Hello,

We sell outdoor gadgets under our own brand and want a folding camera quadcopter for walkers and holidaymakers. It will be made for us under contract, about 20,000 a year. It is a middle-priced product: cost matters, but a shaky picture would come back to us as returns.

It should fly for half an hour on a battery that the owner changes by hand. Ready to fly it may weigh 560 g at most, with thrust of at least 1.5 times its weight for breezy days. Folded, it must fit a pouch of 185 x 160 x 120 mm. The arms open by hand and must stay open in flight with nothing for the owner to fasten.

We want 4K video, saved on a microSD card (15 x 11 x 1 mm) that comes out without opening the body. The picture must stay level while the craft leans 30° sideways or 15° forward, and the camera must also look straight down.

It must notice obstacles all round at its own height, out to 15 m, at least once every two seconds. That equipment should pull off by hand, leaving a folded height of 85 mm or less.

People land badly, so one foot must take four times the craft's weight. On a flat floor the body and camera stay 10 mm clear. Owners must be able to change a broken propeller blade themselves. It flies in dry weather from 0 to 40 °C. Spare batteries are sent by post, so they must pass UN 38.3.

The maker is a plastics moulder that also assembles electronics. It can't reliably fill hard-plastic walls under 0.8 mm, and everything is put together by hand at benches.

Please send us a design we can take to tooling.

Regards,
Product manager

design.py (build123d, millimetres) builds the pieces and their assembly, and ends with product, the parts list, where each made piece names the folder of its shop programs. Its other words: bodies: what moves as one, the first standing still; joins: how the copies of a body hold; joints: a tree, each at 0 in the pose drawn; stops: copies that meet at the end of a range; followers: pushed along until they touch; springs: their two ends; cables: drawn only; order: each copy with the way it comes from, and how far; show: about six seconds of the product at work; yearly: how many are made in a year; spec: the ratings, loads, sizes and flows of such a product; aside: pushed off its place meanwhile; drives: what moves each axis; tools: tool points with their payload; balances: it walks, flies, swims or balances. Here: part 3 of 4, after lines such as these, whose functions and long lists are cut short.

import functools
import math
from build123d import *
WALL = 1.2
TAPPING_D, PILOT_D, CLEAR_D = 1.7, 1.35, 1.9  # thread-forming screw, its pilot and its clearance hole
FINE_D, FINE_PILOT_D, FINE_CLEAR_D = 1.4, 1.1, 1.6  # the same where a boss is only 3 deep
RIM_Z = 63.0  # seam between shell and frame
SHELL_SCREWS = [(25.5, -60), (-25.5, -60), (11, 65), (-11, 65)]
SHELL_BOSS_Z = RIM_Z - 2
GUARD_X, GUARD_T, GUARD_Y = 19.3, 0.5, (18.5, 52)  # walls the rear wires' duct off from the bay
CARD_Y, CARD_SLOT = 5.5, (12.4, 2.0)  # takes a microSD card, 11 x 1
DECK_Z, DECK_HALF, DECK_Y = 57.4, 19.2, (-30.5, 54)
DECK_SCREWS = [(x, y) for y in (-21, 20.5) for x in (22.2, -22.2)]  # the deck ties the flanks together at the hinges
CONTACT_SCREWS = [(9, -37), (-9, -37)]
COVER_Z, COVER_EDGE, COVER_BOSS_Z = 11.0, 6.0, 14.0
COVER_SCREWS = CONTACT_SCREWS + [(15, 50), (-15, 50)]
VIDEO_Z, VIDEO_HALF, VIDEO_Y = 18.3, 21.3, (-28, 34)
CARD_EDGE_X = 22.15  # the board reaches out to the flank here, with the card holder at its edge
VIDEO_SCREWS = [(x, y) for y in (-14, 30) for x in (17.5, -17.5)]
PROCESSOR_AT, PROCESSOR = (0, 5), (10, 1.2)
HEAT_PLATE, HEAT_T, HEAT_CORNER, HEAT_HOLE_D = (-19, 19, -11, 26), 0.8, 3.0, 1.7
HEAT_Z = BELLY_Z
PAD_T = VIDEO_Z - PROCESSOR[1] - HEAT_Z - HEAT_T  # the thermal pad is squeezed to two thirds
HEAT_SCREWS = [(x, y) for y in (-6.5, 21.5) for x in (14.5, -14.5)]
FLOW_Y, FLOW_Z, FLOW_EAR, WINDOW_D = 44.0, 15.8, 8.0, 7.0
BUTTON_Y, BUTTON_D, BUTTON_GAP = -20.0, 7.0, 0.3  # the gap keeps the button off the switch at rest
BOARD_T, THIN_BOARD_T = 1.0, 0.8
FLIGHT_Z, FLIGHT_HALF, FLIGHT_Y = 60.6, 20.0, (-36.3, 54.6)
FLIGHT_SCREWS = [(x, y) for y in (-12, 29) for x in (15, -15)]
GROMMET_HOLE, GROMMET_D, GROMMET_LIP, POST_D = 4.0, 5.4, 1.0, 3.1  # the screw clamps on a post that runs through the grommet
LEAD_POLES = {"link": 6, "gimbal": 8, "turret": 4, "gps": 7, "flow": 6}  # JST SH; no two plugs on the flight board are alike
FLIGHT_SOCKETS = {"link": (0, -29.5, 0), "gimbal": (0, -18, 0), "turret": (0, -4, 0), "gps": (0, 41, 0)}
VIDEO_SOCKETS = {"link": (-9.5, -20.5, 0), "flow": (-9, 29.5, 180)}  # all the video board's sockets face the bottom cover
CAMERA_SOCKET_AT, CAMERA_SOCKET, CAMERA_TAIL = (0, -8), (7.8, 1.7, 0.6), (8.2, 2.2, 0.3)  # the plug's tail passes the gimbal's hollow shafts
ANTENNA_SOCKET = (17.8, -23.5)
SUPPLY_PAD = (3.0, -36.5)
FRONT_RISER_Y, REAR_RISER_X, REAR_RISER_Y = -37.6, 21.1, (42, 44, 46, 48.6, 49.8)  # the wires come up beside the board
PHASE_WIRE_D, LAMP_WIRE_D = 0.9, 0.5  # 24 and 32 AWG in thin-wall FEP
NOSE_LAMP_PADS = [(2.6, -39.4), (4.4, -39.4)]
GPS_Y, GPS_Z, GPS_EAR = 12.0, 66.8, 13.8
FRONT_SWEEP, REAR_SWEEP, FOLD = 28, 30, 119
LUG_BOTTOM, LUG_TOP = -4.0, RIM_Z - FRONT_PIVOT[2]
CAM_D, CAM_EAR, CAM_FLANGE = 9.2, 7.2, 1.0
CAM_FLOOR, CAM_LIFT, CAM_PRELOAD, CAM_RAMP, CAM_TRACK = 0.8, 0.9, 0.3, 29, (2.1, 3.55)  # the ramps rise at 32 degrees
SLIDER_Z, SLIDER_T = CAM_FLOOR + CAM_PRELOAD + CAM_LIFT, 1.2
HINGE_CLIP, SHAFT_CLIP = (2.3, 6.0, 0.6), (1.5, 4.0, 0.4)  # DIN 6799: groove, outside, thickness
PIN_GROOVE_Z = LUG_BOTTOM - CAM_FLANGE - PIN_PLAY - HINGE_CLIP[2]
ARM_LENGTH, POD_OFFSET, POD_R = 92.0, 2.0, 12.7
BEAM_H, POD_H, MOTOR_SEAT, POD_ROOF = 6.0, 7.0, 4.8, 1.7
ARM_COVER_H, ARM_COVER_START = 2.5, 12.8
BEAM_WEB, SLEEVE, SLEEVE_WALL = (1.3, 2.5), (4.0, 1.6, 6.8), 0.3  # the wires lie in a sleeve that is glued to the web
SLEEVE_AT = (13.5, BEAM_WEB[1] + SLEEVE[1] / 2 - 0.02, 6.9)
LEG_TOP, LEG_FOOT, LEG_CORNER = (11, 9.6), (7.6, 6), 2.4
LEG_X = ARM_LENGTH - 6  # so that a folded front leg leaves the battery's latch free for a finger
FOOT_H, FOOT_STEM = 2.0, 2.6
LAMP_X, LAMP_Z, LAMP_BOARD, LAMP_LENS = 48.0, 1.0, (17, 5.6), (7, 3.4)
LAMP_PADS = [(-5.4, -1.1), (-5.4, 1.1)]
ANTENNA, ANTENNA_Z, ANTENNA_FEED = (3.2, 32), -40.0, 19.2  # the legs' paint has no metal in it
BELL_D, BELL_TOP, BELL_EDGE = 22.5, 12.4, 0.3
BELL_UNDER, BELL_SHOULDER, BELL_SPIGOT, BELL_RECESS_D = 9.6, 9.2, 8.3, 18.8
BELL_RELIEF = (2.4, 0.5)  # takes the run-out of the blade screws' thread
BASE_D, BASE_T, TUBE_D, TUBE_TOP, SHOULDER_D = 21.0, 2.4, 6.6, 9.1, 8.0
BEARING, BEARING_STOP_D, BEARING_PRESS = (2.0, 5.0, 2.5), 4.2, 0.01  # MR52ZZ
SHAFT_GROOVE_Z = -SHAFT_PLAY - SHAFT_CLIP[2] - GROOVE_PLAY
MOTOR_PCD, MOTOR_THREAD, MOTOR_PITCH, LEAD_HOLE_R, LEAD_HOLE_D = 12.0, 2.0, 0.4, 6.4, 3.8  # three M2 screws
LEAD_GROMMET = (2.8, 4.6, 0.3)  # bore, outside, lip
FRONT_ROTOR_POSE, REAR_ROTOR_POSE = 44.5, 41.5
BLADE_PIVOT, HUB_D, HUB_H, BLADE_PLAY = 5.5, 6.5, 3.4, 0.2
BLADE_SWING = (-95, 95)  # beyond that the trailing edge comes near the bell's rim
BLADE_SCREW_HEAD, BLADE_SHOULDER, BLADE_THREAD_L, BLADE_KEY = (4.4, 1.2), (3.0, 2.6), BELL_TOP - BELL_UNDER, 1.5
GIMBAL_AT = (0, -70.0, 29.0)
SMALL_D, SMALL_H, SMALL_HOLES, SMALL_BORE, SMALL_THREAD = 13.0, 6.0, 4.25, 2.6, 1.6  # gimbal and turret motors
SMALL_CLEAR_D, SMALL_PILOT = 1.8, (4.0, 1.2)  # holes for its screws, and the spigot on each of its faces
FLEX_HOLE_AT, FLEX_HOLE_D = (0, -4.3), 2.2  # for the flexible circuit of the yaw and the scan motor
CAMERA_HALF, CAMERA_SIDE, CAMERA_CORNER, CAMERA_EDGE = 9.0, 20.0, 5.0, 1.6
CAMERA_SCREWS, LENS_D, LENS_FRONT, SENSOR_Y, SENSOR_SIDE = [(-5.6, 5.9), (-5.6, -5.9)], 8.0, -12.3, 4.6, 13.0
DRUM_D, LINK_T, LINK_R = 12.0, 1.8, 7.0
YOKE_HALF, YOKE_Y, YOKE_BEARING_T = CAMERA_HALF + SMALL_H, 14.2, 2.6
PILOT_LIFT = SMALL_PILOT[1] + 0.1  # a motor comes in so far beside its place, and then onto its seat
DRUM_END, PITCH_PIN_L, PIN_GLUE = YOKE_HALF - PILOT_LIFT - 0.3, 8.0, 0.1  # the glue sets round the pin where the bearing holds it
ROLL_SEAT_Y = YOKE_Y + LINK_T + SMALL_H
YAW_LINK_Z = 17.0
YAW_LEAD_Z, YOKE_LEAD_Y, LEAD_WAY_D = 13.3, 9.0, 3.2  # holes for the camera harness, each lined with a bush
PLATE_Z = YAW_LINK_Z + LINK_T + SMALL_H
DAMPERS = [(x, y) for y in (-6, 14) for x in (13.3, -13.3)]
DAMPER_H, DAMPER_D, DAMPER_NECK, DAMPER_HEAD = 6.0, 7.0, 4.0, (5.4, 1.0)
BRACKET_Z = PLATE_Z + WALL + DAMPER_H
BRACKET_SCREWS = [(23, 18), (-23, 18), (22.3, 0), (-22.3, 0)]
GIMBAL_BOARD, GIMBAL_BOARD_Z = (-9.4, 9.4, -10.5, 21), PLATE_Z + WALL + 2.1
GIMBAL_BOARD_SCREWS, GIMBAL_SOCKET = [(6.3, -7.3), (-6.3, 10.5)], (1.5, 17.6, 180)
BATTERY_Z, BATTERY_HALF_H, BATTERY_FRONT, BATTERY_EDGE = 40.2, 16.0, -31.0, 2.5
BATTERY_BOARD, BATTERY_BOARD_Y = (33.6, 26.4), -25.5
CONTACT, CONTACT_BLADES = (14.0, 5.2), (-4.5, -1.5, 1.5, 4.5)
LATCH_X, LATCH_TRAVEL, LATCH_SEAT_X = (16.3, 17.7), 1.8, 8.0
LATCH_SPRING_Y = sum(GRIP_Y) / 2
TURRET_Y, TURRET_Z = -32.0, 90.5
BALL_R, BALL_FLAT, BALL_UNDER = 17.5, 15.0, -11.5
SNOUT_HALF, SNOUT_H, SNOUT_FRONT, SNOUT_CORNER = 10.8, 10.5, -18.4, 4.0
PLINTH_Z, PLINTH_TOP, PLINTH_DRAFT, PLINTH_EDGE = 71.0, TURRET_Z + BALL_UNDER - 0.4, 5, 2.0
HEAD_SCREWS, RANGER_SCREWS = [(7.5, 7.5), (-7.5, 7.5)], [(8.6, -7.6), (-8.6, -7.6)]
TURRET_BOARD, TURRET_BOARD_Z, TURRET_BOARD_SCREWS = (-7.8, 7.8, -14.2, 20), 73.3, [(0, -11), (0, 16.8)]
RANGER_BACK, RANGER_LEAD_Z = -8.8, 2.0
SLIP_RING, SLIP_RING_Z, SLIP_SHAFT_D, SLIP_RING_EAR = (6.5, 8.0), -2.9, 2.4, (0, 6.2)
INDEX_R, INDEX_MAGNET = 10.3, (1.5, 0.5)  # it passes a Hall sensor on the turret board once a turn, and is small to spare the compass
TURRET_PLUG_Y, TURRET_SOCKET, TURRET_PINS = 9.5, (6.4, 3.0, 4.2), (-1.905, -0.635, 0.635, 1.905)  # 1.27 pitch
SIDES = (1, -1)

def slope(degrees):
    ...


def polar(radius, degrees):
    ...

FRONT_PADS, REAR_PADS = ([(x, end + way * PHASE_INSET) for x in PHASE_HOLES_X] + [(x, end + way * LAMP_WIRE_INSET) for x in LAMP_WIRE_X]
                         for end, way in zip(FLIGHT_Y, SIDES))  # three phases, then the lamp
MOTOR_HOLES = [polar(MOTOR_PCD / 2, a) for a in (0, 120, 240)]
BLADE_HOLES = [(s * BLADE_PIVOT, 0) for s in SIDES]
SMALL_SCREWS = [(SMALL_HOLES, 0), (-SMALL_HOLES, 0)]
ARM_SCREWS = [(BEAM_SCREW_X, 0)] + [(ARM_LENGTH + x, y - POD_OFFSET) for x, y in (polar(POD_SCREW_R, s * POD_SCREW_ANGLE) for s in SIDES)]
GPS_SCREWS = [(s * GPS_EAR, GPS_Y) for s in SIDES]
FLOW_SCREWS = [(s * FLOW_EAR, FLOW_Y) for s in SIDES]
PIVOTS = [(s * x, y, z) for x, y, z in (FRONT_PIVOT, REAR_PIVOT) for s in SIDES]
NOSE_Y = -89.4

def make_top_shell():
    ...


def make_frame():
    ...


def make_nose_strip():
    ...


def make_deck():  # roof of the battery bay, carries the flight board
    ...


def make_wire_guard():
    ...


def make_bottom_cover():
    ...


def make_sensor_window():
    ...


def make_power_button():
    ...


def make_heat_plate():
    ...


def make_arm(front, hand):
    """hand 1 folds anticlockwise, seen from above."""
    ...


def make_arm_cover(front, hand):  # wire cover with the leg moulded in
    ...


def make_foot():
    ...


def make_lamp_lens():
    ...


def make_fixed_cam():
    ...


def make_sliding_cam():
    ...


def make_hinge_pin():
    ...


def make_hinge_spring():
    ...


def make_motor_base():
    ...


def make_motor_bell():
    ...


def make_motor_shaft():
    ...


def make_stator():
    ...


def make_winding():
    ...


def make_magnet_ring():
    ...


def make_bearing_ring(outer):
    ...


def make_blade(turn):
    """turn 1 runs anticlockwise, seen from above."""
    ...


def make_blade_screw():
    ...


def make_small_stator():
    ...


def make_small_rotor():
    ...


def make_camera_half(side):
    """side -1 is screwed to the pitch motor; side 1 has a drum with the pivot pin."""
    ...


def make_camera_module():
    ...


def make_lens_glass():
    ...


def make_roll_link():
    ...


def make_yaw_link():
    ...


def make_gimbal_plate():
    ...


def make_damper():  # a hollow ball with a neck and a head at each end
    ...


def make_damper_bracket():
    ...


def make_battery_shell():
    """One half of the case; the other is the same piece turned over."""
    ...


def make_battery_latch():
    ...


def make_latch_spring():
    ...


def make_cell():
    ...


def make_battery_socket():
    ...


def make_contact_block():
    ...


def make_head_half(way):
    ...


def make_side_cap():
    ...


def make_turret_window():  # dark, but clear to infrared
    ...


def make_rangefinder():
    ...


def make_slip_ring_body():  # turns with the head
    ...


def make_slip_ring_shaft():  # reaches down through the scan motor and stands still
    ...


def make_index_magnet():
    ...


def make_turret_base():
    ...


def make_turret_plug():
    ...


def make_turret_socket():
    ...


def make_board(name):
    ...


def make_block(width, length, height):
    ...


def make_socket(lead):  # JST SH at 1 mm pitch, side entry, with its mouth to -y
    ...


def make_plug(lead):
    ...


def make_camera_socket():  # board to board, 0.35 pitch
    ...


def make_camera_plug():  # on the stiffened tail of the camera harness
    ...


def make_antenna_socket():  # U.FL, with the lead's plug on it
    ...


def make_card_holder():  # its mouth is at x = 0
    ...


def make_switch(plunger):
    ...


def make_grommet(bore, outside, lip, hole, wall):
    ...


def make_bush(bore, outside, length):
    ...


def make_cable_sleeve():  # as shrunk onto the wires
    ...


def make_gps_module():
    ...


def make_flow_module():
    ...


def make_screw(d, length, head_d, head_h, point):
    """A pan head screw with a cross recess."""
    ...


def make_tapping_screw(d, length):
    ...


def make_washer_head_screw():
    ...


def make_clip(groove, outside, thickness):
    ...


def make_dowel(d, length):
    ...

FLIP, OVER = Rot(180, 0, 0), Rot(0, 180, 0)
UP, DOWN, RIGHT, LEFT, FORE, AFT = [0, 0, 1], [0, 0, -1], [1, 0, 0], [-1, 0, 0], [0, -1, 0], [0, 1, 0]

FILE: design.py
class Arm:
    """One of the four arms: its number, its places and the names of its bodies."""

    def __init__(self, number, pivot):
        self.number, self.pivot, self.front, self.side = number, pivot, pivot[1] < 0, 1 if pivot[0] > 0 else -1
        self.hand = self.side if self.front else -self.side  # 1 folds anticlockwise, and its rotor turns clockwise
        self.name = f"{'front' if self.front else 'rear'} {'right' if self.side > 0 else 'left'}"
        self.title = self.name.capitalize()
        self.hinge = Pos(*pivot)
        self.out = self.hinge * Rot(0, 0, 90 - 90 * self.side)
        self.place = self.out * Rot(0, 0, -self.hand * (FRONT_SWEEP if self.front else REAR_SWEEP))
        self.cam = self.out * Rot(0, 0, -self.hand * FOLD / 2)
        self.motor = self.at(ARM_LENGTH, -POD_OFFSET, MOTOR_SEAT)
        self.pose = self.hand * (FRONT_ROTOR_POSE if self.front else REAR_ROTOR_POSE)
        self.rotor = Pos(self.motor.position) * Rot(0, 0, self.pose)
        self.blades = [self.rotor * Rot(0, 0, angle) * Pos(BLADE_PIVOT, 0, BELL_TOP) for angle in (0, 180)]
        self.bearings = [self.motor * Pos(0, 0, z) for z in (0, TUBE_TOP - BEARING[2])]

    def at(self, x, y, z):
        return self.place * Pos(x, self.hand * y, z)

    def antenna(self):
        """Flat against the inside of the leg."""
        lean = (LEG_TOP[1] - LEG_FOOT[1]) / 2 / (self.pivot[2] - FOOT_H - 1.6 * WALL - 1)
        half = LEG_TOP[1] / 2 - WALL + (ANTENNA_Z + 1) * lean
        return self.at(LEG_X, -POD_OFFSET - half, ANTENNA_Z) * Plane((0, 0, 0), x_dir=(-self.hand, 0, 0), z_dir=(0, self.hand, lean)).location

    def one(self, *pieces):
        return [f"{piece}-{self.number}" for piece in pieces]

    def some(self, piece, count):
        return [f"{piece}-{count * (self.number - 1) + k + 1}" for k in range(count)]

    def blade_copies(self):
        return [f"{'Clockwise' if self.hand > 0 else 'Anticlockwise'} blade-{k + 2 * (not self.front)}" for k in (1, 2)]


def spots(places, z, on=Pos(0, 0, 0), down=False):
    """Places on a face at height z; a screw placed with down has its head underneath."""
    return [on * Pos(x, y, z) * (FLIP if down else Rot(0, 0, 0)) for x, y in places]


def sockets_of(*leads):
    return [place for place, lead in zip(SOCKETS, SOCKET_LEADS) if lead in leads]


def seat(place, z, on=Pos(0, 0, 0)):
    return on * Pos(place[0], place[1], z) * Rot(0, 0, place[2])


ARMS = [Arm(k + 1, pivot) for k, pivot in enumerate(PIVOTS)]
GIMBAL, TURRET, PACK = Pos(*GIMBAL_AT), Pos(0, TURRET_Y, 0), Pos(0, 0, BATTERY_Z)
HEAD = TURRET * Pos(0, 0, TURRET_Z)
PACK_HALVES = [PACK, PACK * OVER]
SMALL_MOTORS = [GIMBAL * Pos(0, 0, PLATE_Z) * FLIP, GIMBAL * Pos(0, ROLL_SEAT_Y, 0) * Rot(90, 0, 90),
                GIMBAL * Pos(-YOKE_HALF, 0, 0) * Rot(0, 90, 0), TURRET * Pos(0, 0, PLINTH_TOP)]  # yaw, roll, pitch, scan
YAW, ROLL, PITCH, SCAN = SMALL_MOTORS
SMALL_BUSHES = [GIMBAL * Pos(0, ROLL_SEAT_Y, YAW_LEAD_Z) * Rot(-90, 0, 0), GIMBAL * Pos(-YOKE_HALF, YOKE_LEAD_Y, 0) * Rot(0, -90, 0)]
PITCH_BEARING = GIMBAL * Pos(YOKE_HALF + 0.1, 0, 0) * Rot(0, 90, 0)
SOCKETS = ([seat(place, FLIGHT_Z + BOARD_T) for place in FLIGHT_SOCKETS.values()] + [seat(place, VIDEO_Z) * OVER for place in VIDEO_SOCKETS.values()]
           + [seat(GIMBAL_SOCKET, GIMBAL_BOARD_Z + THIN_BOARD_T, GIMBAL)])
SOCKET_LEADS = [*FLIGHT_SOCKETS, *VIDEO_SOCKETS, "gimbal"]
LEAD_PARTS = {"link": ("Socket", "Plug"), "flow": ("Socket", "Plug"), "gimbal": ("Gimbal lead socket", "Gimbal lead plug"),
              "turret": ("Turret lead socket", "Turret lead plug"), "gps": ("GPS lead socket", "GPS lead plug")}
CAMERA_CONNECTOR = Pos(*CAMERA_SOCKET_AT, VIDEO_Z) * FLIP
NOSE_LAMP = Pos(0, NOSE_Y + 4 + THIN_BOARD_T, RIM_Z - 2) * Rot(90, 0, 0)
LAMPS = [arm.at(LAMP_X, 0, LAMP_Z + THIN_BOARD_T) * FLIP for arm in ARMS] + [NOSE_LAMP]

if __name__ == "__main__":
    screw4, screw5, washer_head = make_tapping_screw(FINE_D, 4), make_tapping_screw(TAPPING_D, 5), make_washer_head_screw()
    m2x4, m16x3, m16x4 = make_screw(MOTOR_THREAD, 4, 4, 1.6, 0.24), *(make_screw(SMALL_THREAD, length, 3.2, 1.3, 0.19) for length in (3, 4))
    foot, lens, lamp_board, antenna = make_foot(), make_lamp_lens(), make_board("lamp"), make_board("antenna")
    fixed_cam, sliding_cam, pin, spring, hinge_clip = make_fixed_cam(), make_sliding_cam(), make_hinge_pin(), make_hinge_spring(), make_clip(*HINGE_CLIP)
    base, bell, shaft, stator, winding, ring = make_motor_base(), make_motor_bell(), make_motor_shaft(), make_stator(), make_winding(), make_magnet_ring()
    outer_ring, inner_ring, shaft_clip = make_bearing_ring(True), make_bearing_ring(False), make_clip(*SHAFT_CLIP)
    clockwise, anticlockwise, blade_screw = make_blade(-1), make_blade(1), make_blade_screw()
    small_stator, small_rotor, damper, side_cap = make_small_stator(), make_small_rotor(), make_damper(), make_side_cap()
    battery_shell, cell, latch, latch_spring = make_battery_shell(), make_cell(), make_battery_latch(), make_latch_spring()
    socket, plug = ({lead: make(lead) for lead in LEAD_POLES} for make in (make_socket, make_plug))
    antenna_socket, sleeve = make_antenna_socket(), make_cable_sleeve()
    grommet, lead_grommet = make_grommet(POST_D, GROMMET_D, GROMMET_LIP, GROMMET_HOLE, BOARD_T), make_grommet(*LEAD_GROMMET, LEAD_HOLE_D, BASE_T)
    small_bush, guard = make_bush(LEAD_WAY_D - 2 * SLEEVE_WALL, LEAD_WAY_D - 0.04, LINK_T), make_wire_guard()
    assembly = Compound(children=[
        Location() * make_frame(),  # Frame-1
        Location() * make_top_shell(),  # Top shell-1
        Location() * make_bottom_cover(),  # Bottom cover-1
        Location() * make_deck(),  # Deck-1
        *[Plane.YZ.offset(s * (GUARD_X + GUARD_T / 2) - GUARD_T / 2).location * guard for s in SIDES],  # Wire guard
        Location() * make_nose_strip(),  # Nose strip-1
        *[p * screw5 for p in spots(SHELL_SCREWS, SHELL_BOSS_Z - WALL, down=True)],  # Shell screw
        *[p * screw5 for p in spots(COVER_SCREWS, COVER_BOSS_Z - WALL, down=True)],  # Cover screw
        *[p * screw5 for p in spots(DECK_SCREWS, DECK_Z + WALL)],  # Deck screw
        Location((0, 0, FLIGHT_Z)) * make_board("flight"),  # Flight board-1
        *[p * grommet for p in spots(FLIGHT_SCREWS, FLIGHT_Z)],  # Grommet
        *[p * washer_head for p in spots(FLIGHT_SCREWS, FLIGHT_Z + BOARD_T + GROMMET_LIP)],  # Flight board screw
        Location((0, GPS_Y, GPS_Z)) * make_gps_module(),  # GPS module-1
        *[p * screw5 for p in spots(GPS_SCREWS, GPS_Z, down=True)],  # GPS screw
        PACK * make_contact_block(),  # Contact block-1
        *[p * screw5 for p in spots(CONTACT_SCREWS, WALL - CONTACT[1] / 2, PACK)],  # Contact screw
        Location((0, 0, VIDEO_Z)) * make_board("video"),  # Video board-1
        Location((CARD_EDGE_X, CARD_Y, VIDEO_Z + BOARD_T)) * make_card_holder(),  # Card holder-1
        *[p * screw5 for p in spots(VIDEO_SCREWS, VIDEO_Z, down=True)],  # Video board screw
        Location((*PROCESSOR_AT, VIDEO_Z - PROCESSOR[1])) * make_block(PROCESSOR[0], *PROCESSOR),  # Video processor-1
        Location((*PROCESSOR_AT, HEAT_Z + HEAT_T)) * make_block(PROCESSOR[0], PROCESSOR[0], PAD_T),  # Thermal pad-1
        Location((0, 0, HEAT_Z)) * make_heat_plate(),  # Heat plate-1
        *[p * screw4 for p in spots(HEAT_SCREWS, HEAT_Z + HEAT_T)],  # Heat plate screw
        Location((0, FLOW_Y, FLOW_Z)) * make_flow_module(),  # Optical flow module-1
        *[p * screw4 for p in spots(FLOW_SCREWS, FLOW_Z + BOARD_T)],  # Flow module screw
        Location((0, FLOW_Y, COVER_Z)) * make_sensor_window(),  # Sensor window-1
        Location((0, BUTTON_Y, COVER_Z)) * make_power_button(),  # Power button-1
        Location((0, BUTTON_Y, VIDEO_Z)) * FLIP * make_switch(False),  # Power switch-1
        Location((0, BUTTON_Y, VIDEO_Z)) * FLIP * make_switch(True),  # Switch plunger-1
        *[p * socket["link"] for p in sockets_of("link", "flow")],  # Socket
        *[p * plug["link"] for p in sockets_of("link", "flow")],  # Plug
        *[p * socket["gimbal"] for p in sockets_of("gimbal")],  # Gimbal lead socket
        *[p * plug["gimbal"] for p in sockets_of("gimbal")],  # Gimbal lead plug
        *[p * socket["turret"] for p in sockets_of("turret")],  # Turret lead socket
        *[p * plug["turret"] for p in sockets_of("turret")],  # Turret lead plug
        *[p * socket["gps"] for p in sockets_of("gps")],  # GPS lead socket
        *[p * plug["gps"] for p in sockets_of("gps")],  # GPS lead plug
        *[Location((s * ANTENNA_SOCKET[0], ANTENNA_SOCKET[1], VIDEO_Z)) * OVER * antenna_socket for s in SIDES],  # Antenna socket
        CAMERA_CONNECTOR * make_camera_socket(),  # Camera socket-1
        CAMERA_CONNECTOR * make_camera_plug(),  # Camera plug-1
        ARMS[0].place * make_arm(True, 1),  # Front right arm-1
        ARMS[1].place * make_arm(True, -1),  # Front left arm-1
        ARMS[2].place * make_arm(False, -1),  # Rear right arm-1
        ARMS[3].place * make_arm(False, 1),  # Rear left arm-1
        ARMS[0].place * make_arm_cover(True, 1),  # Front right leg cover-1
        ARMS[1].place * make_arm_cover(True, -1),  # Front left leg cover-1
        ARMS[2].place * make_arm_cover(False, -1),  # Rear right leg cover-1
        ARMS[3].place * make_arm_cover(False, 1),  # Rear left leg cover-1
        *[arm.at(x, y, -1) * FLIP * screw5 for arm in ARMS for x, y in ARM_SCREWS],  # Arm screw
        *[arm.at(LEG_X, -POD_OFFSET, -arm.pivot[2]) * foot for arm in ARMS],  # Foot
        *[arm.at(LAMP_X, 0, -ARM_COVER_H) * lens for arm in ARMS],  # Lamp lens
        *[p * lamp_board for p in LAMPS],  # Lamp board
        *[arm.antenna() * antenna for arm in ARMS[:2]],  # Antenna
        *[arm.out * fixed_cam for arm in ARMS],  # Fixed cam
        *[arm.cam * sliding_cam for arm in ARMS],  # Sliding cam
        *[arm.hinge * pin for arm in ARMS],  # Hinge pin
        *[arm.hinge * Pos(0, 0, SLIDER_Z + SLIDER_T) * spring for arm in ARMS],  # Hinge spring
        *[arm.hinge * Pos(0, 0, PIN_GROOVE_Z) * hinge_clip for arm in ARMS],  # Hinge clip
        *[arm.hinge * Pos(0, s * CAM_EAR, LUG_BOTTOM - CAM_FLANGE) * FLIP * screw4 for arm in ARMS for s in SIDES],  # Hinge screw
        *[arm.motor * base for arm in ARMS],  # Motor base
        *[arm.motor * Pos(-LEAD_HOLE_R, 0, 0) * lead_grommet for arm in ARMS],  # Motor grommet
        *[arm.at(*SLEEVE_AT) * sleeve for arm in ARMS],  # Cable sleeve
        *[arm.motor * stator for arm in ARMS],  # Motor stator
        *[arm.motor * winding for arm in ARMS],  # Motor winding
        *[p * outer_ring for arm in ARMS for p in arm.bearings],  # Bearing outer ring
        *[p * inner_ring for arm in ARMS for p in arm.bearings],  # Bearing inner ring
        *[arm.rotor * bell for arm in ARMS],  # Motor bell
        *[arm.rotor * ring for arm in ARMS],  # Magnet ring
        *[arm.rotor * shaft for arm in ARMS],  # Motor shaft
        *[arm.rotor * Pos(0, 0, SHAFT_GROOVE_Z) * shaft_clip for arm in ARMS],  # Shaft clip
        *[p * m2x4 for arm in ARMS for p in spots(MOTOR_HOLES, -POD_ROOF, arm.motor, down=True)],  # Motor screw
        *[p * clockwise for arm in ARMS if arm.hand > 0 for p in arm.blades],  # Clockwise blade
        *[p * anticlockwise for arm in ARMS if arm.hand < 0 for p in arm.blades],  # Anticlockwise blade
        *[p * blade_screw for arm in ARMS for p in arm.blades],  # Blade screw
        GIMBAL * make_damper_bracket(),  # Damper bracket-1
        *[p * screw5 for p in spots(BRACKET_SCREWS, BRACKET_Z + WALL, GIMBAL)],  # Bracket screw
        *[p * damper for p in spots(DAMPERS, BRACKET_Z - DAMPER_H / 2, GIMBAL)],  # Damper
        GIMBAL * make_gimbal_plate(),  # Gimbal plate-1
        GIMBAL * Pos(0, 0, GIMBAL_BOARD_Z) * make_board("gimbal"),  # Gimbal board-1
        *[p * screw4 for p in spots(GIMBAL_BOARD_SCREWS, GIMBAL_BOARD_Z + THIN_BOARD_T, GIMBAL)],  # Gimbal board screw
        *[p * small_stator for p in SMALL_MOTORS],  # Axis motor stator
        *[p * small_rotor for p in SMALL_MOTORS],  # Axis motor rotor
        *[p * m16x3 for motor in (YAW, SCAN) for p in spots(SMALL_SCREWS, -WALL, motor, down=True)],  # Base screw
        *[p * m16x4 for motor in (ROLL, PITCH) for p in spots(SMALL_SCREWS, -LINK_T, motor, down=True)],  # Stator screw
        *[p * m16x4 for motor in (YAW, ROLL) for p in spots(SMALL_SCREWS, SMALL_H + LINK_T, motor)],  # Link screw
        *[p * m16x3 for motor in (PITCH, SCAN) for p in spots(SMALL_SCREWS, SMALL_H + WALL, motor)],  # Rotor screw
        GIMBAL * make_yaw_link(),  # Yaw link-1
        GIMBAL * make_roll_link(),  # Roll link-1
        *[p * small_bush for p in SMALL_BUSHES],  # Small bush
        PITCH_BEARING * outer_ring,  # Bearing outer ring-9
        PITCH_BEARING * inner_ring,  # Bearing inner ring-9
        PITCH_BEARING * Pos(0, 0, BEARING[2] - PITCH_PIN_L) * make_dowel(BEARING[0], PITCH_PIN_L),  # Pitch pin-1
        GIMBAL * make_camera_half(-1),  # Camera left half-1
        GIMBAL * make_camera_half(1),  # Camera right half-1
        *[p * screw5 for p in spots(CAMERA_SCREWS, CAMERA_HALF, GIMBAL * Plane.YZ.location)],  # Camera screw
        GIMBAL * make_camera_module(),  # Camera module-1
        GIMBAL * Pos(0, LENS_FRONT + 0.8, 0) * Rot(90, 0, 0) * make_lens_glass(),  # Camera lens-1
        *[p * battery_shell for p in PACK_HALVES],  # Battery shell
        *[p * cell for p in PACK_HALVES],  # Cell
        *[p * latch for p in PACK_HALVES],  # Battery latch
        *[p * Pos(LATCH_SEAT_X, LATCH_SPRING_Y, 0) * Rot(0, 90, 0) * latch_spring for p in PACK_HALVES],  # Latch spring
        PACK * Pos(0, BATTERY_BOARD_Y, 0) * Rot(90, 0, 0) * make_board("battery"),  # Battery board-1
        PACK * make_battery_socket(),  # Battery socket-1
        TURRET * make_turret_base(),  # Turret base-1
        TURRET * Pos(0, 0, TURRET_BOARD_Z) * make_board("turret"),  # Turret board-1
        *[p * screw4 for p in spots(TURRET_BOARD_SCREWS, TURRET_BOARD_Z, TURRET, down=True)],  # Turret board screw
        TURRET * Pos(0, TURRET_PLUG_Y, 0) * make_turret_plug(),  # Turret plug-1
        TURRET * Pos(0, TURRET_PLUG_Y, 0) * make_turret_socket(),  # Turret socket-1
        HEAD * make_head_half(-1),  # Turret bowl-1
        HEAD * make_head_half(1),  # Turret dome-1
        *[p * screw5 for p in spots(HEAD_SCREWS, -WALL, HEAD, down=True)],  # Turret screw
        *[HEAD * Rot(0, s * 90, 0) * side_cap for s in SIDES],  # Turret side cap
        HEAD * Pos(0, SNOUT_FRONT + WALL + 0.1, 0) * Rot(90, 0, 0) * make_turret_window(),  # Turret window-1
        HEAD * make_rangefinder(),  # Rangefinder-1
        *[p * screw5 for p in spots(RANGER_SCREWS, BOARD_T - 1, HEAD)],  # Rangefinder screw
        HEAD * make_slip_ring_body(),  # Slip ring body-1
        HEAD * make_slip_ring_shaft(),  # Slip ring shaft-1
        HEAD * Pos(*SLIP_RING_EAR, BOARD_T - 1) * screw4,  # Slip ring screw-1
        HEAD * Pos(0, INDEX_R, BALL_UNDER + WALL) * make_index_magnet(),  # Index magnet-1
    ])


# ---------------------------------------------------------------- The product

def xyz(place):
    return [round(v, 3) for v in place.position]


def copies(piece, *numbers):
    return [f"{piece}-{n}" for n in numbers or (1,)]


def firsts(*pieces):
    return [f"{piece}-1" for piece in pieces]


def made(name, material, finish, **more):
    return {name: {"folder": name.lower().replace(" ", "_"), "material": material, "finish": finish, **more}}


def bought(name, what, finish, material, grams, **more):
    return {name: {"bought": what, "finish": finish, "material": material, "grams": grams, **more}}


def screws(size, *names):
    return {name: {"bought": size, "finish": "blackened steel"} for name in names}


def tapped(z0, z1):
    return [{"male": False, "d": SMALL_THREAD, "pitch": 0.35, "from": [x, y, z0], "to": [x, y, z1]} for x, y in SMALL_SCREWS]


def put(what, way=None, travel=10):
    step = {"put": [what] if isinstance(what, str) else what}
    return {**step, "from": list(way), "travel": travel} if way else step


def put_along(what, *moves):
    """The moves lead from its place outward."""
    return {"put": [what], "path": [list(move) for move in moves]}


def group(name, *steps):
    return {"group": name, "steps": list(steps)}


def joint(name, kind, on, moves, place, axis, **more):
    return {"name": name, "type": kind, "on": on, "moves": moves, "at": xyz(place), "axis": axis, **more}


def cable(d, finish, *runs):
    """A lead along straight runs (body, place, corners ...), with bends of over three diameters' radius."""
    stops = [(body, (place * Pos(*corner)).position) for body, place, *corners in runs for corner in corners]
    legs = [b - a for (_, a), (_, b) in zip(stops, stops[1:])]
    reach = [0, *(max(3.2 * d * slope(a.get_angle(b) / 2), d) for a, b in zip(legs, legs[1:])), 0]
    through = []
    for k, leg in enumerate(legs):
        way, fit = leg.normalized(), min(1, leg.length / (reach[k] + reach[k + 1] + 1e-9))
        ends = [(stops[k][0], stops[k][1] + way * reach[k] * fit), (stops[k + 1][0], stops[k + 1][1] - way * reach[k + 1] * fit)]
        through += [[body, [round(v, 2) for v in point], [round(v, 3) for v in way]] for body, point in ends[:1 + ((ends[1][1] - ends[0][1]).length > 0.3)]]
    return {"d": d, "finish": finish, "through": through}


HERE = Pos(0, 0, 0)
SHELL_GREY, ARM_SILVER, TURRET_GREY, BLACK = "#76787a paint", "#a9abb1 paint", "#696b6d plastic", "#262626 plastic"
AXIS_MOTOR = "brushless gimbal motor 1104, hollow shaft, pilot spigots, Hall sensors, 7.6 V 0.4 A"
OUTRUNNER = "frameless brushless outrunner motor 1804, 12N14P, 2000 rpm/V, 0.2 ohm, 7.6 V 4.5 A rated, 8 A peak"
SWITCH = "tactile switch SKQG 5.2 x 5.2 x 1.5, 12 V 50 mA"
CAMERA_UNIT = "4K camera module with lens and inertial sensor, four MIPI lanes, 5 V 0.5 W"
SLIP = "capsule slip ring 6.5 x 8 with a 2.4 shaft, 4 ways 1 A"
BOARD_TOP = FLIGHT_Z + BOARD_T


def arm_cables(arm):
    """Three phases and a lamp pair, and in front the antenna's lead. They pass round the cartridge one above the other."""
    body, (px, py, pz), side, hand = f"{arm.name} arm", arm.pivot, arm.side, arm.hand
    in_arm = lambda *corners: (body, arm.place, *[(x, hand * y, z) for x, y, z in corners])
    in_frame = lambda *corners: ("frame", HERE, *[(side * x, y, z) for x, y, z in corners])
    knuckle = lambda z: [(30, SLEEVE_AT[1], z - 2.6), (19, SLEEVE_AT[1], z - 1.2), (8.5, SLEEVE_AT[1], z), (*polar(6.55, 56), z), (*polar(6.55, 86), z)]
    way = 1 if arm.front else -1
    wrap = lambda z: [(abs(px) + x, py + way * y, pz + z) for x, y in (polar(6.6, 92), polar(6.6, 124))]
    inward = lambda z: wrap(z) + ([(21.8, -32.2, pz + z)] if arm.front else [(REAR_RISER_X - 0.4, py + 1.5, pz + z)])

    def to_pad(k, z, d):
        """Up beside the board, in the rear by way of the duct, and over into its hole."""
        (x, y), arch = (FRONT_PADS if arm.front else REAR_PADS)[k], BOARD_TOP + 3.3 * d
        riser = (x, FRONT_RISER_Y) if arm.front else (REAR_RISER_X, REAR_RISER_Y[k])
        rise = [(*riser, pz + z)] if arm.front else [(REAR_RISER_X - 0.4, riser[1] - 6, pz + z), (*riser, DECK_Z - 3)]
        return [*rise, (*riser, arch), (x, y, arch), (x, y, FLIGHT_Z)]

    leads, hole_x = [], ARM_LENGTH - LEAD_HOLE_R
    for k, (y, z) in enumerate(((1.15, 9.7), (0, 8.5), (-1.15, 7.3))):
        hole, low = Vector(hole_x, -POD_OFFSET) + Vector(polar(0.66, 120 - 120 * k)), -0.6 if k == 1 else 0.4
        start = [(hole.X, hole.Y, MOTOR_SEAT + 2.9), (hole.X, hole.Y, low), (73, y, low), (60, y, 4.2), (42, y, z - 3.4 + 0.5 * k)]
        leads.append(cable(PHASE_WIRE_D, "black plastic", in_arm(*start, *knuckle(z)), in_frame(*inward(z), *to_pad(2 - k if arm.front else k, z, PHASE_WIRE_D))))
    for k, ((x, y), z, colour) in enumerate(zip(LAMP_PADS, (6.4, 5.8), ("red", "black"))):
        start = [(LAMP_X + x, -hand * y, LAMP_Z + THIN_BOARD_T), (LAMP_X + x, -hand * y, z - 2.3), (36, 3.2, z - 2.3)]
        leads.append(cable(LAMP_WIRE_D, f"{colour} plastic", in_arm(*start, *knuckle(z)), in_frame(*inward(z), *to_pad(4 - k if arm.front else 3 + k, z, LAMP_WIRE_D))))
    if arm.front:
        z, (ux, uy), plug_z = 5.15, ANTENNA_SOCKET, VIDEO_Z - 1.6
        start = [(LEG_X, -POD_OFFSET - 1.85, ANTENNA_Z + ANTENNA_FEED), (LEG_X - 1.5, -POD_OFFSET + 2.6, -0.4), (78, 2.8, -0.4), (66, 2.9, 0.5), (58, 3.3, 2.9), (40, 3.9, 2.9)]
        leads.append(cable(0.8, "grey plastic", in_arm(*start, *knuckle(z)),
                           in_frame(*inward(z), (18.4, -36.5, pz + z), (18.4, -36.5, plug_z), (ux, uy - 3, plug_z))))
    return leads


def plug_end(number, reach):
    """The back of a plug, and a point straight behind it."""
    return [tuple((SOCKETS[number - 1] * Pos(0, -4.6 - far, 1.5)).position) for far in (0, reach)]


def down_to_belly(side):
    return [(side * 7.5, -43.6, 53.5), (side * 11.5, -38.7, 49.5), (side * 15, -37, 41), (side * 15, -37, VIDEO_Z - 1.5)]


def beside(way, by):
    """The same way, moved sideways in plan."""
    runs = [Vector(b[0] - a[0], b[1] - a[1]).normalized() for a, b in zip(way, way[1:])]
    mitres = [(come + go) / (1 + come.dot(go)) for come, go in zip(runs[:1] + runs, runs + runs[-1:])]
    return [(x - by * mitre.Y, y + by * mitre.X, z) for (x, y, z), mitre in zip(way, mitres)]


def through_gimbal(x):
    """The way down the hollow yaw shaft, round the yaw link and into the roll shaft, x beside the middle."""
    out = ROLL_SEAT_Y + LINK_T + 2.5
    return [(x, 0, YAW_LINK_Z - 1.3), (x, ROLL_SEAT_Y - 6, YAW_LINK_Z - 1.3), (x, ROLL_SEAT_Y - 2, YAW_LEAD_Z), (x, out, YAW_LEAD_Z), (x, out, 0)]


def round_yoke(z):
    out = -YOKE_HALF - LINK_T - 2.6
    return [(0, YOKE_Y - 0.9, z), (-9.5, YOKE_Y - 0.9, z), (-12.5, YOKE_LEAD_Y, z), (out, YOKE_LEAD_Y, z), (out, 0, z)]

def body_cables():
    under_board, turret_top, pair = PLATE_Z + WALL + 1, TURRET_BOARD_Z + THIN_BOARD_T, list(zip((0.42, -0.42), ("red plastic", "black plastic")))
    leads = [cable(2.2, f"{colour} plastic", ("frame", HERE, *[(s * SUPPLY_PAD[0], SUPPLY_PAD[1], z) for z in (BATTERY_Z + CONTACT[1] / 2, BOARD_TOP)]))
             for s, colour in zip(SIDES, ("black", "red"))]
    leads += [cable(LAMP_WIRE_D, f"{colour} plastic", ("frame", HERE, (x, y, BOARD_TOP), (x, y, BOARD_TOP + 3.6), (x, -66, BOARD_TOP + 2.6)),
                    ("frame", NOSE_LAMP, (u, 3.2, -10 + v), (u, v + (v > 0), -6), (u, v + (v > 0), -2), (u, v, 0)))
              for (x, y), (u, v), colour in zip(NOSE_LAMP_PADS, LAMP_PADS, ("red", "black"))]
    ways = [[*plug_end(1, 4), (-2.5, -43.6, BOARD_TOP + 1.2), *down_to_belly(-1), *plug_end(5, 4)[::-1]],
            [*plug_end(2, 1.2), (0, -27, BOARD_TOP + 3.5), (1, -40, BOARD_TOP + 3.5), *plug_end(7, 2.2)[::-1]]]
    leads += [cable(0.8, finish, ("frame", Pos(by, 0, 0), *way)) for way in ways for by, finish in pair]
    # The leads to the covers lie in service loops, so that a cover can lie beside the body while they are plugged
    socket_y, turret_z, gps_z, flow_z = TURRET_Y + TURRET_PLUG_Y + TURRET_SOCKET[1] / 2, PLINTH_Z - 3.3, GPS_Z - 1.5, FLOW_Z + BOARD_T + 1.5
    loops = [[*plug_end(3, 3.4), (-7.5, -12, 66), (-7.5, -31, 66.4), (7.5, -31, 66.4), (7.5, socket_y + 5, 66.6), (0, socket_y + 5, turret_z), (0, socket_y, turret_z)],
             [*plug_end(4, 3.4), (-8, 33, 64.8), (-8, 52, 66.3), (8, 52, 66.3), (8, GPS_Y + 16, gps_z), (0, GPS_Y + 16, gps_z), (0, GPS_Y + 11.5, gps_z)],
             [*plug_end(6, 2), (-13.2, 41, 17.5), (-11, 52.5, 20), (11, 52.5, 20), (13.2, 41, flow_z), (9, 35.6, flow_z), (0, 35.6, flow_z), (0, FLOW_Y - 5, flow_z)]]
    leads += [cable(0.8, finish, ("frame", HERE, *beside(way, by))) for way in loops for by, finish in pair]
    tail = [(x, 0, CAMERA_SOCKET[2] + CAMERA_TAIL[2] / 2) for x in (CAMERA_TAIL[0] / 2, 9)]
    leads.append(cable(0.8, "black plastic", ("frame", CAMERA_CONNECTOR, *tail), ("frame", HERE, (9, VIDEO_Y[0] - 1, VIDEO_Z - 1.5), *down_to_belly(1)[::-1]),
                       ("frame", GIMBAL, (0, 24, under_board), (0, 0, under_board)),
                       ("yaw", GIMBAL, *through_gimbal(0)), ("roll", GIMBAL, *round_yoke(0)), ("camera", GIMBAL, (-5.4, 0, 0), (-5.4, SENSOR_Y, 0))))
    roll_rim, pitch_rim = (0.7, ROLL_SEAT_Y - 0.9), 0.9 - YOKE_HALF
    leads += [cable(0.3, "#c98a1e plastic", *runs) for runs in (
        [("frame", GIMBAL, (*FLEX_HOLE_AT, GIMBAL_BOARD_Z), (*FLEX_HOLE_AT, PLATE_Z))],
        [("frame", GIMBAL, (0.7, 0, GIMBAL_BOARD_Z)), ("yaw", GIMBAL, *through_gimbal(0.7)[:2], (*roll_rim, YAW_LEAD_Z - 2), (*roll_rim, SMALL_D / 2))],
        [("frame", GIMBAL, (-0.7, 0, GIMBAL_BOARD_Z)), ("yaw", GIMBAL, *through_gimbal(-0.7)),
         ("roll", GIMBAL, (-0.7, YOKE_Y - 0.9, 0.7), round_yoke(0.7)[1], (pitch_rim, YOKE_LEAD_Y, 0.7), (pitch_rim, SMALL_D / 2, 0.7))],
        [("roll", GIMBAL, (pitch_rim, SMALL_D / 2, -0.7), (pitch_rim, YOKE_LEAD_Y, -0.7), *round_yoke(-0.7)[-2:]), ("camera", GIMBAL, (-5.4, 0, -0.7), (-5.4, SENSOR_Y, -0.7))],
        [("frame", TURRET, (*FLEX_HOLE_AT, turret_top), (*FLEX_HOLE_AT, PLINTH_TOP))])]
    ring_top = SLIP_RING_Z + SLIP_RING[1]
    over = [(0, 0, ring_top), (0, 0, ring_top + 2.9), (0, -5.7, ring_top + 2.9), (0, -5.7, RANGER_LEAD_Z), (0, RANGER_BACK, RANGER_LEAD_Z)]
    for by, finish in pair:  # the slip ring's own leads, on each side of it
        leads += [cable(0.8, finish, ("frame", TURRET, (by, 0, turret_top), (by, 0, PLINTH_TOP - SMALL_PILOT[1]))), cable(0.8, finish, ("turret head", HEAD * Pos(by, 0, 0), *over))]
    return leads


def arm_bodies(arm):
    rotor = arm.one("Motor bell", "Magnet ring", "Motor shaft", "Shaft clip") + arm.some("Bearing inner ring", 2) + arm.some("Blade screw", 2)
    link = (firsts(f"{arm.title} arm", f"{arm.title} leg cover") + arm.one("Foot", "Lamp lens", "Lamp board", "Motor base", "Motor stator", "Motor winding")
            + arm.one("Motor grommet", "Cable sleeve") + arm.some("Arm screw", 3) + arm.some("Motor screw", 3) + arm.some("Bearing outer ring", 2) + (arm.one("Antenna") if arm.front else []))
    return {f"{arm.name} arm": link, f"{arm.name} cam": arm.one("Sliding cam"), f"{arm.name} rotor": rotor,
            **{f"{arm.name} blade {k + 1}": [copy] for k, copy in enumerate(arm.blade_copies())}}


def stowed(arm):
    """The rotor and its blades set for folding: both blades lie back along the arm, a little to its outer side."""
    along = 90 + 90 * arm.side - arm.hand * (FRONT_SWEEP if arm.front else REAR_SWEEP)
    first = (along + arm.hand * (17 + 90) - arm.pose + 90) % 180 - 90
    turn = 85 if (arm.pose + first - along - arm.hand * 17) % 360 > 180 else -85
    return {f"{arm.name} rotor": round(first, 1), f"{arm.name} blade 1": turn, f"{arm.name} blade 2": -turn}


def arm_joints(arm):
    name, after = arm.name, stowed(arm)
    if arm.front:  # the rear arm of that side folds first
        rear = ARMS[arm.number + 1]
        after = {**stowed(rear), **after, f"{rear.name} fold": FOLD}
    return [joint(f"{name} fold", "hinge", "frame", f"{name} arm", arm.hinge, [0, 0, arm.hand], range=[0, FOLD], after=after, lifted=True,
                  holds_by=arm.one("Sliding cam", "Fixed cam")),
            joint(f"{name} cam", "slide", f"{name} arm", f"{name} cam", arm.hinge, UP, range=[-CAM_PRELOAD, CAM_LIFT]),
            joint(f"{name} rotor", "hinge", f"{name} arm", f"{name} rotor", arm.motor, UP),
            *[joint(f"{name} blade {k + 1}", "hinge", f"{name} rotor", f"{name} blade {k + 1}", place, [0, 0, 1], range=list(BLADE_SWING), holds_by="load")
              for k, place in enumerate(arm.blades)]]  # the blades swing freely, and spin holds them out


def arm_joins(arm):
    cover, (base, stator, bell, ring, shaft) = f"{arm.title} leg cover-1", arm.one("Motor base", "Motor stator", "Motor bell", "Magnet ring", "Motor shaft")
    return [[stator, base, "glue"], [ring, bell, "glue"], [shaft, bell, "press"],
            [*arm.one("Motor grommet"), base, "snap"], [*arm.one("Cable sleeve"), f"{arm.title} arm-1", "glue"],
            *[[copy, base, "press"] for copy in arm.some("Bearing outer ring", 2)],
            *[[copy, cover, "glue"] for copy in arm.one("Foot", "Lamp lens", "Lamp board", *["Antenna"] * arm.front)]]


def arm_steps(arm):
    name, outer, inner = arm.name, arm.some("Bearing outer ring", 2), arm.some("Bearing inner ring", 2)
    clip_way = [-v for v in (*polar(1, arm.pose), 0)]
    return [group(f"{name} rotor", put(arm.one("Motor bell")), put(arm.one("Motor shaft"), DOWN, 5), put(arm.one("Magnet ring"), DOWN, 12)),
            group(f"{name} motor", put(arm.one("Motor base")), put(arm.one("Motor grommet"), DOWN, 5), put([outer[0], inner[0]], DOWN, 5), put([outer[1], inner[1]], UP, 5),
                  put(arm.one("Motor stator", "Motor winding"), UP), put(f"@{name} rotor", UP, 15), put(arm.one("Shaft clip"), clip_way, 14)),
            group(f"{name} leg", put(f"{arm.title} leg cover-1"), put(arm.one("Lamp lens"), UP, 6), put(arm.one("Lamp board"), UP, 5),
                  *[put(arm.one("Antenna"), UP, 45)] * arm.front, put(arm.one("Foot"), DOWN, 5)),
            group(f"{name} arm", put(f"{arm.title} arm-1"), put(f"@{name} motor", UP), put(arm.some("Motor screw", 3), DOWN),
                  put(arm.one("Cable sleeve"), DOWN, 12), put(f"@{name} leg", DOWN), put(arm.some("Arm screw", 3), DOWN, 8)),
            group(f"{name} cartridge", put(arm.one("Hinge pin")), put(arm.one("Hinge spring"), DOWN, 18), put(arm.one("Sliding cam"), DOWN, 12),
                  put(arm.one("Fixed cam"), DOWN), put(arm.one("Hinge clip"), LEFT)),
            put(f"@{name} arm", [arm.side, 0, 0], 22), put(f"@{name} cartridge", DOWN, 20), put(arm.some("Hinge screw", 2), DOWN, 6)]


def small_motor(number):
    return copies("Axis motor stator", number) + copies("Axis motor rotor", number)


def connector(number):
    """The copies of the socket and the plug at that place among the seven."""
    parts = [LEAD_PARTS[lead] for lead in SOCKET_LEADS[:number]]
    return [f"{piece}-{parts.count(parts[-1])}" for piece in parts[-1]]


def sockets(*numbers):
    return [connector(n)[0] for n in numbers]


def plugs(*numbers):
    return [put(connector(n)[1], [round(v, 3) for v in (SOCKETS[n - 1] * Pos(0, -1, 0)).position - SOCKETS[n - 1].position], 3.5) for n in numbers]


def craft_steps():
    """All but the battery. The camera harness and the flexible circuits are threaded through each hollow shaft as the gimbal grows."""
    return [
        put("Frame-1"),
        *[step for arm in ARMS for step in arm_steps(arm)],
        put("Contact block-1", UP, 30), put(copies("Contact screw", 1, 2), UP, 30),
        put(copies("Wire guard", 1, 2), UP, 42), put("Deck-1", UP), put(copies("Deck screw", 1, 2, 3, 4), UP),
        group("flight board", put("Flight board-1"), put(sockets(1, 2, 3, 4), UP, 5), put(copies("Grommet", 1, 2, 3, 4), UP, 5)),
        put("@flight board", UP), put(copies("Flight board screw", 1, 2, 3, 4), UP),
        group("video board", put("Video board-1"), put("Card holder-1", UP, 5), put(sockets(5, 6) + copies("Antenna socket", 1, 2) + firsts("Camera socket", "Video processor"), DOWN, 5),
              put(firsts("Power switch", "Switch plunger"), DOWN, 5)),
        put("@video board", DOWN), put(copies("Video board screw", 1, 2, 3, 4), DOWN), *plugs(1, 5),
        group("camera", put("Camera left half-1"), put(small_motor(3), LEFT), put(copies("Rotor screw", 1, 2), RIGHT, 20),
              put(firsts("Camera module", "Camera lens"), RIGHT, 18), put("Camera right half-1", RIGHT, 12), put(copies("Camera screw", 1, 2), RIGHT)),
        group("pitch bearing", put(["Bearing outer ring-9", "Bearing inner ring-9"]), put("Pitch pin-1", LEFT, 4)),
        group("yoke", put("Roll link-1"), put("Small bush-2", LEFT, 4), put(small_motor(2), AFT), put(copies("Link screw", 3, 4), FORE, 25),
              put_along("@camera", (PILOT_LIFT, 0, 0), (0, -22, 0)), put(copies("Stator screw", 3, 4), LEFT), put("@pitch bearing", RIGHT)),
        group("gimbal board", put("Gimbal board-1"), put(sockets(7), UP, 5), *plugs(7)),
        group("gimbal", put("Yaw link-1"), put("Small bush-1", AFT, 4), put(small_motor(1), UP), put(copies("Link screw", 1, 2), DOWN, 28),
              put_along("@yoke", (0, -PILOT_LIFT, 0), (0, 0, -35)),
              put(copies("Stator screw", 1, 2), AFT), put("Gimbal plate-1", UP), put(copies("Base screw", 1, 2), UP), put("@gimbal board", UP),
              put(copies("Gimbal board screw", 1, 2), UP), put(copies("Damper", 1, 2, 3, 4), UP, 12), put("Damper bracket-1", UP)),
        put("@gimbal", UP, 48), put(copies("Bracket screw", 1, 2, 3, 4), UP), *plugs(2), put("Camera plug-1", DOWN, 4),
        group("bottom cover", put("Bottom cover-1"), put(firsts("Sensor window", "Power button"), UP), put(firsts("Optical flow module", "Heat plate"), UP),
              put(copies("Flow module screw", 1, 2) + copies("Heat plate screw", 1, 2, 3, 4), UP), put("Thermal pad-1", UP, 5)),
        *plugs(6), put("@bottom cover", DOWN), put(copies("Cover screw", 1, 2, 3, 4), DOWN),
        group("nose lamp", put("Nose strip-1"), put("Lamp board-5", AFT, 5)), put("@nose lamp", UP),
        group("top shell", put("Top shell-1"), put(firsts("Turret socket", "GPS module"), DOWN, 14), put(copies("GPS screw", 1, 2), DOWN, 14)),
        *plugs(3, 4), put("@top shell", UP), put(copies("Shell screw", 1, 2, 3, 4), DOWN, 20),
        group("turret head", put("Turret bowl-1"), put(small_motor(4), DOWN, 14), put(copies("Rotor screw", 3, 4), UP, 12), put("Index magnet-1", UP, 12),
              put(firsts("Slip ring body", "Slip ring shaft"), UP, 15), put("Slip ring screw-1", UP), put("Turret window-1", UP, 12),
              put("Rangefinder-1", UP, 12), put(copies("Rangefinder screw", 1, 2), UP), put("Turret dome-1", UP),
              put(copies("Turret screw", 1, 2), DOWN, 18), put("Turret side cap-1", RIGHT, 5), put("Turret side cap-2", LEFT, 5)),
        group("turret board", put("Turret board-1"), put("Turret plug-1", DOWN, 5)),
        group("turret", put("Turret base-1"), put("@turret head", UP), put(copies("Base screw", 3, 4), DOWN, 14), put("@turret board", DOWN),
              put(copies("Turret board screw", 1, 2), DOWN)),
        put("@turret", UP),
        *[step for arm in ARMS for step in (put(arm.blade_copies(), UP), put(arm.some("Blade screw", 2), UP))]]


def flying(turns):
    return {f"{arm.name} rotor": -arm.hand * 360 * turns for arm in ARMS}


def landed(turns):
    moves = {name: angle for arm in ARMS for name, angle in stowed(arm).items()}
    return {name: angle + flying(turns).get(name, 0) for name, angle in moves.items()}


product = {
    "name": "Folding camera quadcopter with three-axis gimbal and obstacle turret",
    "yearly": 20000,
    "pieces": {
        **made("Frame", "PC-ABS", ARM_SILVER), **made("Top shell", "PC-ABS", SHELL_GREY), **made("Bottom cover", "PC-ABS", SHELL_GREY),
        **made("Deck", "PC-ABS", BLACK), **made("Wire guard", "PC", BLACK), **made("Nose strip", "PC", "clear"), **made("Sensor window", "PC", "clear"),
        **made("Power button", "PC-ABS", BLACK), **made("Heat plate", "aluminium 5052-H32", "aluminium"),
        **{name: entry for arm in ARMS for part in ("arm", "leg cover") for name, entry in made(f"{arm.title} {part}", "PA6-GF30", ARM_SILVER).items()},
        **made("Foot", "TPE", "dark grey rubber"), **made("Lamp lens", "PC", "clear"),
        **made("Fixed cam", "alloy steel 42CrMo4", "blackened steel"), **made("Sliding cam", "alloy steel 42CrMo4", "blackened steel"),
        **made("Hinge pin", "stainless steel 304", "stainless steel"), **made("Hinge spring", "spring steel", "steel"),
        **made("Motor base", "aluminium 6061-T6", "aluminium"), **made("Motor shaft", "stainless steel 420", "stainless steel"),
        **made("Motor bell", "aluminium 6061-T6", "aluminium", threads=[
            {"male": False, "d": MOTOR_THREAD, "pitch": MOTOR_PITCH, "from": [x, y, BELL_TOP - BELL_RELIEF[1]], "to": [x, y, BELL_UNDER]} for x, y in BLADE_HOLES]),
        **made("Blade screw", "bolt steel 23MnB4", "blackened steel", threads=[
            {"male": True, "d": MOTOR_THREAD, "pitch": MOTOR_PITCH, "from": [0, 0, -MOTOR_PITCH], "to": [0, 0, -BLADE_THREAD_L]}]),
        **made("Clockwise blade", "PA6-GF30", "#303030 plastic"), **made("Anticlockwise blade", "PA6-GF30", "#303030 plastic"),
        **made("Damper bracket", "PC-ABS", BLACK), **made("Gimbal plate", "PC-ABS", BLACK), **made("Damper", "silicone", "grey rubber"),
        **made("Yaw link", "aluminium A380", "black paint"), **made("Roll link", "aluminium A380", "black paint"),
        **made("Camera left half", "PC-ABS", BLACK), **made("Camera right half", "PC-ABS", BLACK),
        **made("Battery shell", "PC-ABS V0", TURRET_GREY), **made("Battery latch", "acetal (POM)", BLACK), **made("Latch spring", "stainless steel 304", "stainless steel"),
        **made("Turret base", "ASA", TURRET_GREY), **made("Turret bowl", "ASA", TURRET_GREY), **made("Turret dome", "ASA", TURRET_GREY),
        **made("Turret side cap", "ASA", TURRET_GREY), **made("Turret window", "PC", "#1a1014 plastic"),
        **{name: entry for board in ("Flight board", "Video board", "Gimbal board", "Turret board", "Battery board", "Lamp board", "Antenna")
           for name, entry in made(board, "FR4", "green").items()},
        **bought("Motor stator", OUTRUNNER, "#3a3a3c paint", "electrical steel M270-35A", 3.4), **bought("Motor winding", OUTRUNNER, "copper", "copper", 2.4),
        **bought("Magnet ring", "rotor ring with 14 magnets for a brushless outrunner motor 1804", "steel", "steel", 4.5),
        **bought("Bearing outer ring", "ball bearing MR52ZZ 2 x 5 x 2.5", "steel", "bearing steel 100Cr6", 0.15),
        **bought("Bearing inner ring", "ball bearing MR52ZZ 2 x 5 x 2.5", "steel", "bearing steel 100Cr6", 0.05),
        **bought("Axis motor stator", AXIS_MOTOR, "black paint", "steel", 1.8, threads=tapped(0, 2.9)),
        **bought("Axis motor rotor", AXIS_MOTOR, "black paint", "steel", 1.7, threads=tapped(SMALL_H, 3.4)),
        **bought("Camera module", CAMERA_UNIT, BLACK, "plastic", 3),
        **bought("Camera lens", CAMERA_UNIT, "#1c2848 glass", "glass", 0.03),
        **bought("GPS module", "GPS receiver and compass module with 18 x 18 patch antenna, 5 V 0.2 W", "#c9a27a plastic", "ceramic", 8),
        **bought("Optical flow module", "optical flow sensor module, 5 V 0.1 W", BLACK, "plastic", 0.8),
        **bought("Rangefinder", "infrared laser rangefinder module, 20 m, 5 V 0.3 W", BLACK, "plastic", 1.5),
        **bought("Video processor", "4K video processor chip with 256 MB DRAM and a temperature sensor in its package, BGA 10 x 10, 1.5 W", BLACK, "plastic", 0.3),
        **bought("Thermal pad", "soft thermal gap pad 10 x 10 x 1.2", "#7fa3c9 rubber", "silicone", 0.25),
        **bought("Card holder", "microSD card holder, push-push, 15 x 14 x 1.8", "steel", "plastic", 0.5),
        **bought("Cell", "lithium polymer pouch cell 3.8 V 5000 mAh", "aluminium", "lithium polymer", 84),
        **bought("Battery socket", "battery blade connector, socket, 4 poles 30 A", BLACK, "plastic", 0.8),
        **bought("Contact block", "battery blade connector, plug, 4 poles 30 A", BLACK, "plastic", 1.6),
        **bought("Power switch", SWITCH, "steel", "plastic", 0.1), **bought("Switch plunger", SWITCH, BLACK, "plastic", 0.01),
        **{name: entry for lead, poles in LEAD_POLES.items() for name, entry in (
            bought(LEAD_PARTS[lead][0], f"JST SH socket SM{poles:02}B-SRSS, {poles} poles 1 A", "white plastic", "plastic", round(0.025 * poles, 2))
            | bought(LEAD_PARTS[lead][1], f"JST SH plug SHR-{poles:02}V, {poles} poles 1 A", "white plastic", "plastic", round(0.017 * poles, 2))).items()},
        **bought("Camera socket", "board-to-board connector, socket, 30 poles 0.3 A, 0.35 pitch", BLACK, "plastic", 0.02),
        **bought("Camera plug", "board-to-board connector, plug, 30 poles 0.3 A, 0.35 pitch", BLACK, "plastic", 0.02),
        **bought("Antenna socket", "U.FL coaxial connector pair", "brass", "brass", 0.05),
        **bought("Turret plug", "pin header connector, plug, 4 poles 1 A, 1.27 pitch", BLACK, "plastic", 0.08),
        **bought("Turret socket", "pin header connector, panel socket, 4 poles 1 A, 1.27 pitch", BLACK, "plastic", 0.2),
        **bought("Grommet", "silicone grommet for a 4 mm hole", "#3c78c8 rubber", "silicone", 0.05),
        **bought("Motor grommet", "silicone cable grommet for a 3.8 mm hole", "black rubber", "silicone", 0.02),
        **bought("Cable sleeve", "glue-lined heat-shrink sleeve 6 mm, cut to 4", "black rubber", "rubber", 0.02),
        **bought("Slip ring body", SLIP, BLACK, "plastic", 0.6), **bought("Slip ring shaft", SLIP, "brass", "brass", 0.3),
        **bought("Index magnet", "neodymium magnet N42 1.5 x 0.5", "steel", "steel", 0.007),
        **bought("Small bush", "silicone cable sleeve 2.6 x 3.2, cut to 1.8", "black rubber", "silicone", 0.01),
        "Hinge clip": {"bought": "DIN6799 2.3"}, "Shaft clip": {"bought": "DIN6799 1.5"}, "Pitch pin": {"bought": "ISO2338 2x8"},
        **screws("TAPPING 1.4x4", "Heat plate screw", "Flow module screw", "Hinge screw", "Gimbal board screw", "Turret board screw", "Slip ring screw"),
        **screws("TAPPING 1.7x5", "Shell screw", "Cover screw", "Deck screw", "GPS screw", "Contact screw", "Video board screw", "Bracket screw",
                 "Arm screw", "Camera screw", "Turret screw", "Rangefinder screw"),
        **bought("Flight board screw", "washer head thread-forming screw 1.7 x 5", "blackened steel", "steel", 0.2,
                 threads=[{"male": True, "d": TAPPING_D, "pitch": -0.45 * TAPPING_D, "from": [0, 0, 0], "to": [0, 0, -5]}]),
        # These, and the blade screws, come with a dry nylon patch on the thread; no liquid locker is used, since it cracks PC-ABS and ASA
        **screws("ISO7045 M2x4", "Motor screw"), **screws("ISO7045 M1.6x3", "Base screw", "Rotor screw"), **screws("ISO7045 M1.6x4", "Stator screw", "Link screw")},
    "bodies": {
        "frame": ["Frame-1"],
        **{name: members for arm in ARMS for name, members in arm_bodies(arm).items()},
        "yaw": ["Axis motor rotor-1", "Yaw link-1", "Axis motor stator-2", *copies("Link screw", 1, 2), *copies("Stator screw", 1, 2), "Small bush-1"],
        "roll": ["Axis motor rotor-2", "Roll link-1", "Axis motor stator-3", "Bearing outer ring-9", *copies("Link screw", 3, 4), *copies("Stator screw", 3, 4),
                 "Small bush-2"],
        "camera": ["Axis motor rotor-3", "Bearing inner ring-9", *firsts("Camera left half", "Camera right half", "Camera module", "Camera lens", "Pitch pin"),
                   *copies("Rotor screw", 1, 2), *copies("Camera screw", 1, 2)],
        "turret head": ["Axis motor rotor-4", *firsts("Turret bowl", "Turret dome", "Turret window", "Rangefinder", "Slip ring body", "Slip ring screw", "Index magnet"),
                        *copies("Rotor screw", 3, 4), *[copy for piece in ("Turret screw", "Turret side cap", "Rangefinder screw") for copy in copies(piece, 1, 2)]],
        "battery": [*firsts("Battery board", "Battery socket"), *[copy for piece in ("Battery shell", "Cell", "Latch spring") for copy in copies(piece, 1, 2)]],
        "right latch": ["Battery latch-1"], "left latch": ["Battery latch-2"], "button": ["Power button-1"], "plunger": ["Switch plunger-1"]},
    "joins": [
        *[join for arm in ARMS for join in arm_joins(arm)],
        *[[*sockets(n + 1), board, "solder"] for n, board in enumerate(["Flight board-1"] * 4 + ["Video board-1"] * 2 + ["Gimbal board-1"])],
        # The plugs, the turret's too, are held by their sprung contacts and pull out by hand
        *[[*connector(n + 1)[::-1], "press"] for n in range(len(SOCKETS))], ["Turret plug-1", "Turret socket-1", "press"], ["Camera plug-1", "Camera socket-1", "press"],
        *[[copy, "Video board-1", "solder"] for copy in firsts("Video processor", "Power switch", "Camera socket", "Card holder") + copies("Antenna socket", 1, 2)],
        ["Thermal pad-1", "Heat plate-1", "glue"],  # by its own tack
        ["Sensor window-1", "Bottom cover-1", "glue"], ["Lamp board-5", "Nose strip-1", "glue"],
        ["Camera lens-1", "Camera module-1", "glue"], ["Camera module-1", "Camera left half-1", "glue"],
        ["Small bush-1", "Yaw link-1", "glue"], ["Small bush-2", "Roll link-1", "glue"],
        ["Bearing outer ring-9", "Roll link-1", "glue"], ["Pitch pin-1", "Camera right half-1", "glue"], ["Pitch pin-1", "Bearing inner ring-9", "press"],
        *[[damper, plate, "snap"] for damper in copies("Damper", 1, 2, 3, 4) for plate in firsts("Gimbal plate", "Damper bracket")],  # pulled through
        ["Battery shell-1", "Battery shell-2", "weld"],
        ["Battery socket-1", "Battery board-1", "solder"],
        *[[f"Cell-{n}", other, how] for n in (1, 2) for other, how in ((f"Battery shell-{n}", "glue"), ("Battery board-1", "solder"))],
        ["Turret base-1", "Top shell-1", "snap"], ["Turret socket-1", "Top shell-1", "glue"], ["Turret plug-1", "Turret board-1", "solder"],
        ["Slip ring shaft-1", "Axis motor stator-4", "glue"], ["Index magnet-1", "Turret bowl-1", "glue"],
        *[[cap, "Turret bowl-1", "glue"] for cap in copies("Turret side cap", 1, 2)], ["Turret window-1", "Turret bowl-1", "glue"]],
